We run plasma etch chambers for 200 mm wafers. Ion attack and deposits are wearing the wafer tunnel in the chamber wall, so we need a replaceable slit valve opening liner, fitted from inside the chamber.

1. Quantity: 200 a year, in small batches, from a machine shop that makes chamber spares. It has no dedicated forming tools.
2. Tunnel: 236 x 46 mm, with corners anywhere from sharp to radius 6 mm.
3. Around its mouth, the bore (radius 175 mm) has a recess 242 x 65 mm, corner radius 11.5 mm, 15 mm deep. Its floor is bare aluminium, radius 190 mm, and its side walls run parallel to the tunnel. The liner must continue the bore and cover the mouth's edge all round.
4. Fixing: our four vented M4 x 16 socket screws, heads 7 mm across and 4 mm high, tightened to 1.5 N m. Threads are on a centred 111 x 54 mm pattern, parallel to the tunnel. Heads must lie at least 1 mm below the bore surface.
5. Wafer: 0.725 mm thick, on a 2.5 mm blade. Its underside enters 4 mm above the tunnel's middle plane, then drops 6 mm; either figure may be 0.5 mm out. Keep 222 mm of width clear throughout, and 4 mm free above and below across the wafer's 200 mm.
6. For even plasma, the clear opening may be at most 25 mm high.
7. Protect at least 20 mm of depth, measured from the bore surface on the centreline. Joints open to plasma must narrow to 1 mm or less, yet let trapped gas out.
8. Environment: chlorine, hydrogen bromide, fluorocarbon and oxygen plasma; vacuum to 0.00001 mbar; 20 to 80 °C.
9. Radio-frequency current and about 20 W of heat must pass into the chamber wall.
10. Mass: at most 1 kg, for one-handed fitting.
11. It comes out every 100 to 300 plasma hours for ultrasonic washing and drying at 100 °C. The worn surface must be renewable at least twice.

## Design

**What the liner has to withstand**

The liner lies wholly in vacuum, so no pressure difference acts on it. Its mechanical load is the screws. At 1.5 N m, with a torque factor of 0.2, each M4 pulls 1.5 / (0.2 x 0.004) = about 1,900 N. The harder cases are heat, chemical attack and electrical contact.

From 20 to 80 °C, an aluminium part 235 mm long grows 235 x 60 x 0.0000236 = 0.33 mm. The worst fit is a hot liner in a cold wall.

**How much opening the wafer needs**

I add the errors on the wafer's path, with 0.25 mm for the liner's shift on its screws. The wafer's top reaches 4 + 0.5 + 0.25 + 0.725 = 5.5 mm above the middle. The blade's underside reaches 4 - 6 - 0.5 - 0.5 - 0.25 - 2.5 = 5.75 mm below it.

A slot 20 mm high would leave 4.25 mm below the blade, barely over the limit. A 26 mm slot would suit more chambers but exceeds the opening allowed. I choose 22 mm, which leaves 5.2 mm, or 5 mm if the liner sits twisted on its screws.

The slot is 229 mm long with fully round ends. Round ends cost width away from the middle, so I check the blade's lowest level: 207 + 2 x √(11² - 5.75²) = over 225 mm, against the 222 mm zone. The walls run straight through. A flare towards the chamber would help the robot a little, but would enlarge the opening where the plasma is.

**One body, in a metal that can earth itself**

A curved frame with a separate sheet sleeve would save material. It would also add a joint that traps gas and wash water, and a second contact for the current to cross. One solid piece avoids both.

Alumina resists plasma well, but it insulates, and this volume of it would weigh about 0.82 x 3.9 / 2.7 = 1.2 kg. Stainless steel would weigh about 2.4 kg. Aluminium 6061-T6 gives 0.82 kg, conducts heat and current, and grows its own protective oxide. I specify a sealed oxalic hard anodic film of 25 micrometres, which can be stripped and grown again.

**Filling the recess and entering the tunnel**

The flange is 241 x 64 mm with 11 mm corners, leaving 0.5 mm all round in the recess. It is 15 mm thick along the bore's radius, so its concave face of radius 175 mm continues the bore.

The sleeve is 235 x 45 mm with 5.5 mm corners, again 0.5 mm a side. A closer fit would risk binding: the screws allow 0.25 mm of shift and heat takes 0.17 mm at each end, leaving 0.08 mm. A looser fit would invite plasma behind the liner.

On the centreline the liner is 27 mm deep: 15 mm of flange, 7 mm of relief and 5 mm of full sleeve to guide it in. The sleeve ends in a plane, so the curve makes the whole piece about 74 mm deep.

**Letting the back sit down**

The convex back, radius 190 mm, must touch the recess floor. A 3 mm root radius on a plain sleeve would reach 25.5 mm from the middle plane, while the tunnel's edge stands at 23 mm. The liner would ride on that radius and never seat.

A root small enough to clear the edge at the sleeve's ends would need a cutter of about 2.5 mm reaching 32 mm deep. I neck the sleeve instead. The relief is 7 mm wide, 3 mm deep along the long sides and 1 mm deep at the ends, where 2 mm of wall remains beside the slot. The 3 mm root radii then finish inside the tunnel's edge, by 0.5 mm on the long sides and about 0.35 mm at the ends.

**Earthing through the whole seat**

The film insulates, so some metal must stay bare. Small bare pads look economical, but the film grows about 12 micrometres outward and would hold them off the wall. I mask the whole seat, and the film stops 0.3 mm down the radii that border it. The wall then covers nearly all of the only bare face; its narrow borders lie deep in the gaps. At sharp tunnel corners they widen to about 4 mm, which belongs to the open question in point 7 below.

Two strips 8 mm wide and 260 mm along the curve give about 4,200 mm² of contact with the ends, less the holes and corners. Spread over that area, 20 W is about 0.5 W/cm².

**Sinking the screws in a sloping face**

At the screws the face slopes by 18°. Counterbores 7 mm deep on their axes keep a 4 mm head at least 1.7 mm below the face on the low side. They are 7.5 mm across, over 4.5 mm holes. About 8.7 mm of metal lies under each head, leaving some 7 mm of screw in the wall. Pressure under the head is 1,900 / 22.6 mm² = 84 MPa, well below the alloy's yield of about 275 MPa.

**Milling it from four directions**

Casting would need a pattern, and its pores would trap gas and spoil the film. At 200 a year I mill from stress-relieved plate, accepting that over 70% of the block becomes chips.

- **From the back:** outline, sleeve and slot are cut from one zero. The slot's 11 mm end radii let a 16 mm cutter turn inside them.
- **From each long side:** the cutter's flank forms the seat as a true cylinder, and a 6 mm ball mill reaches the relief. From the back, the relief would be undercut.
- **From the front:** the flat sleeve sides are gripped with a filler in the slot, and the face, holes and edge radii are cut. The counterbores come before the drilled holes, because a drill would wander on the slope.

Film cracks on sharp edges. The slot's mouth therefore has a 1.5 mm radius, and the flange rim, seat border and sleeve end have 1 mm. Cutter marks are blended by hand except on the seat, which must be true within 0.02 mm. Masking, anodising, sealing and clean bagging follow.

**Fitting it**

Nothing is bought for the liner itself; the screws belong to the chamber. The fitter slides the sleeve in until the back seats, starts all four screws, centres the slot and tightens crosswise. A test wafer goes through slowly before pump-down.

**Check against the brief**

1. Quantity: met; the piece needs no forming tools.
2. Tunnel fit: met if the liner is fitted square, with 0.5 mm a side when centred and 0.08 mm left when hot and shifted sideways. Twisted as far as the screws allow, a hot sleeve has hardly any play left at its corners, so the tolerances of sleeve and tunnel have to be set before release.
3. Bore and mouth: met. The face continues the bore, and the seat laps the mouth by 8 mm above and below and about 2 mm at the ends. It also covers sharp tunnel corners.
4. Screws: met, with heads at least 1.7 mm below the surface.
5. Wafer passage: met, with over 225 mm of width and at least 5 mm free above and below, even with the liner twisted.
6. Opening height: met, 22 mm.
7. Depth: met, 27 mm. Joints: met at 0.75 mm with the liner off centre and just under 1 mm with it twisted (0.96 mm at drawn sizes, so those tolerances may open the gap by 0.04 mm at most), but missed at tunnel corners tighter than about 5.5 mm radius, where the gap grows to 3 mm if they are sharp, and to 3.3 mm with the liner twisted. The seat closes it behind. Question to the buyer: may this gap stand, or should the sleeve's corners be cut to suit each tunnel's measured corners, at the price of liners that no longer interchange? Sharp tunnel corners would even then leave up to 1.5 mm, which the buyer would have to allow, because the film needs a radius of about 1 mm on the sleeve's corners. The model below still has 5.5 mm corners for every chamber, and its release for tunnels with such corners waits for the answer. Gas leaves through the clearances and vented screws. Whether plasma stays out is to be tested.
8. Environment: a centred sleeve keeps its play from 20 to 80 °C; outgassing and film life in these gases are to be tested.
9. Current and heat: to be tested. The screws stand in the middle half of the flange, so contact near its ends depends on the seat's accuracy.
10. Mass: met, 0.82 kg.
11. Cleaning and renewal: no blind holes hold wash water. How the film stands repeated washing and drying is to be tested, as are the three renewals I expect at most.

Four weak spots remain:

- Only 1.25 mm of metal stands between each counterbore and the flange's long edge, and less at the face, where the rim is rounded.
- The counterbore lips are merely broken by hand, so their film may crack first. The relief's edge on the sleeve has no radius in the model either. Both stay open: if the film cracks there in the tests, they need milled radii, at the lips only as large as the rim leaves room for.
- An off-centre, fully hot liner in a cold wall uses up the root radius's margin at one end: 0.25 + 0.17 mm against 0.35 mm. The overlap of 0.07 mm lifts the seat by only about 0.07² / (2 x 3) = 0.001 mm, but the fitter still centres the liner.
- The low slot suits only this wafer height. With the wafer entering at the middle plane, just 1.25 mm would remain below the blade.

design.py (build123d, millimetres) builds the pieces and their assembly, and ends with product, the parts list, where each made piece names the folder of its shop programs. Its other words: order: each copy with the way it comes from, and how far; stands: false if it is held, hung or bolted down; mounted: what a wall, door or bench holds; part_of: the larger machine; yearly: how many are made in a year; spec: the ratings, loads, sizes and flows of such a product.

FILE: design.py
"""Slit valve opening liner for a 200 mm plasma etch chamber, lying on the end of its sleeve."""
from math import sqrt

from build123d import *


# Flange: it lies in a recess of the chamber's bore, as deep as it is thick, so that its face continues the bore
LENGTH, HEIGHT, CORNER_R = 241, 64, 11
FACE_R = 175
FLANGE_T = 15
PLAY = 0.5  # a side, round flange and sleeve: gas pumps out and plasma stays out
RECESS_L, RECESS_H = LENGTH + 2 * PLAY, HEIGHT + 2 * PLAY

# Seat: the flange's whole back bears on the floor of the recess and closes the tunnel's mouth all round.
# It is the RF ground and the only bare face: the wall covers it, and no film stands proud to lift it
SEAT_R = FACE_R + FLANGE_T
MASK_LAP = 0.3  # the film ends this far down the radii that border the seat

# Wafer slot: wider than the transfer zone of 222 over the robot's whole stroke
SLOT_L, SLOT_H = 229, 22
WAFER_PLANE, STROKE = 4, 6  # the wafer enters this far above the slot's middle, and the blade drops by the stroke
MID_DEPTH = 27  # from the middle of the face to the end of the sleeve
AXIS_Z = MID_DEPTH + FACE_R  # axis of the chamber

# Sleeve
SLIT_L, SLIT_H = 236, 46  # the chamber's tunnel, standard slit 200
SLIT_R = 6  # its corners at their roundest; the seat covers sharp ones too
SLEEVE_L, SLEEVE_H, SLEEVE_R = SLIT_L - 2 * PLAY, SLIT_H - 2 * PLAY, SLIT_R - PLAY

# Relief: the sleeve is necked at its root, so that the root radius ends inside the tunnel's edge
RELIEF_W, ROOT_R, NECK_R = 7, 3, 4
NECK_WALL = 2  # at the slot's ends
NECK_L, NECK_H = SLOT_L + 2 * NECK_WALL, SLEEVE_H - 2 * ROOT_R

# Holes for the chamber's four vented screws ISO 4762 M4 x 16 with plain heads
PITCH_X, PITCH_Y = 111, 54
HOLE_D, CBORE_D, CBORE_DEPTH = 4.5, 7.5, 7

# The long edges that meet the plasma are rounded so that the anodic film does not crack
MOUTH_R, RIM_R = 1.5, 1
EDGE_R = 1  # round the seat, and as the sleeve's lead-in


def curve_z(radius, x):
    """Height at x of a cylinder about the chamber's axis."""
    return AXIS_Z - sqrt(radius**2 - x**2)


def curved_face(part, radius):
    """The face of the part that lies on the cylinder of this radius."""
    return next(f for f in part.faces().filter_by(GeomType.CYLINDER) if abs(f.radius - radius) < 0.01)


def make_liner():
    with BuildPart() as liner:
        # Flange with its convex back
        with BuildSketch():
            RectangleRounded(LENGTH, HEIGHT, CORNER_R)
        extrude(amount=AXIS_Z)
        with BuildSketch(Plane.XZ), Locations((0, AXIS_Z)):
            Circle(SEAT_R + RELIEF_W / 2)
        extrude(amount=HEIGHT, both=True, mode=Mode.INTERSECT)

        # Sleeve
        with BuildSketch():
            RectangleRounded(SLEEVE_L, SLEEVE_H, SLEEVE_R)
        extrude(amount=AXIS_Z)

        # Seat and relief: one curved cut all round the neck
        with BuildPart(mode=Mode.SUBTRACT) as relief:
            with BuildSketch(Plane.XZ), Locations((0, AXIS_Z)):
                Circle(SEAT_R + RELIEF_W)
                Circle(SEAT_R, mode=Mode.SUBTRACT)
            extrude(amount=HEIGHT, both=True)
            with BuildSketch():
                RectangleRounded(NECK_L, NECK_H, NECK_R)
            extrude(amount=AXIS_Z, mode=Mode.SUBTRACT)
            for radius in (SEAT_R, SEAT_R + RELIEF_W):
                fillet(curved_face(relief, radius).inner_wires().edges(), ROOT_R)

        # Concave face
        with BuildSketch(Plane.XZ), Locations((0, AXIS_Z)):
            Circle(FACE_R)
        extrude(amount=HEIGHT, both=True, mode=Mode.SUBTRACT)

        # Wafer slot
        with BuildSketch():
            SlotOverall(SLOT_L, SLOT_H)
        extrude(amount=AXIS_Z, mode=Mode.SUBTRACT)

        # Rounded edges
        fillet(curved_face(liner, FACE_R).inner_wires().edges(), MOUTH_R)
        fillet(curved_face(liner, FACE_R).outer_wire().edges(), RIM_R)
        fillet(curved_face(liner, SEAT_R).outer_wire().edges(), EDGE_R)
        fillet(liner.faces().sort_by(Axis.Z)[0].edges(), EDGE_R)

        # Screw holes
        with Locations((0, 0, curve_z(FACE_R, PITCH_X / 2))), GridLocations(PITCH_X, PITCH_Y, 2, 2):
            CounterBoreHole(HOLE_D / 2, CBORE_D / 2, CBORE_DEPTH)
    return liner.part


if __name__ == "__main__":
    assembly = Compound(children=[
        Location((0, 0, 0)) * make_liner(),  # Liner-1
    ])

product = {
    "name": "Slit valve opening liner",
    "yearly": 200,
    "part_of": "plasma etch chamber",
    # The finish is the natural colour of a sealed oxalic hard coat, bare on the seat
    "pieces": {"Liner": {"folder": "liner", "material": "aluminium 6061-T6", "finish": "#9a9b91 matte anodised"}},
    "order": [{"put": ["Liner-1"]}],
    "stands": False,
    "mounted": ["Liner-1"],  # screwed to the chamber wall in use
    "spec": {
        "size": [LENGTH, HEIGHT, None],
        "grams": 820,
        "mates": [
            ["Liner-1", "slit 200", [0, 0, 0], [0, 0, -1]],  # the chamber has the slit, and the sleeve slides into it
            ["Liner-1", f"chamber wall R{SEAT_R}, floor of a recess {RECESS_L:g} x {RECESS_H:g} in the bore R{FACE_R}",
             [0, 0, curve_z(SEAT_R, 0)], [0, 0, -1]],
            ["Liner-1", f"holes {PITCH_X} x {PITCH_Y}"],
        ],
        "wafer": 200,
        "transfer": {"above_slot_middle": WAFER_PLANE, "stroke": STROKE},
        "vacuum": ["Liner-1"],
        "wetted": ["Liner-1"],
        "meets": ["Cl2", "HBr", "CF4", "O2 plasma"],
        # The slot is only an open passage for the wafer and the chamber's gas; nothing is piped through it
        "flows": [{"of": "process gas", "bar": 0, "in": [0, 0, MID_DEPTH - MOUTH_R], "out": [0, 0, EDGE_R]}],
        "mbar": 1e-5,  # base pressure, the same on all its faces
        "range_c": [20, 80],
        "bake_c": 100,  # drying after a wet clean
    },
}
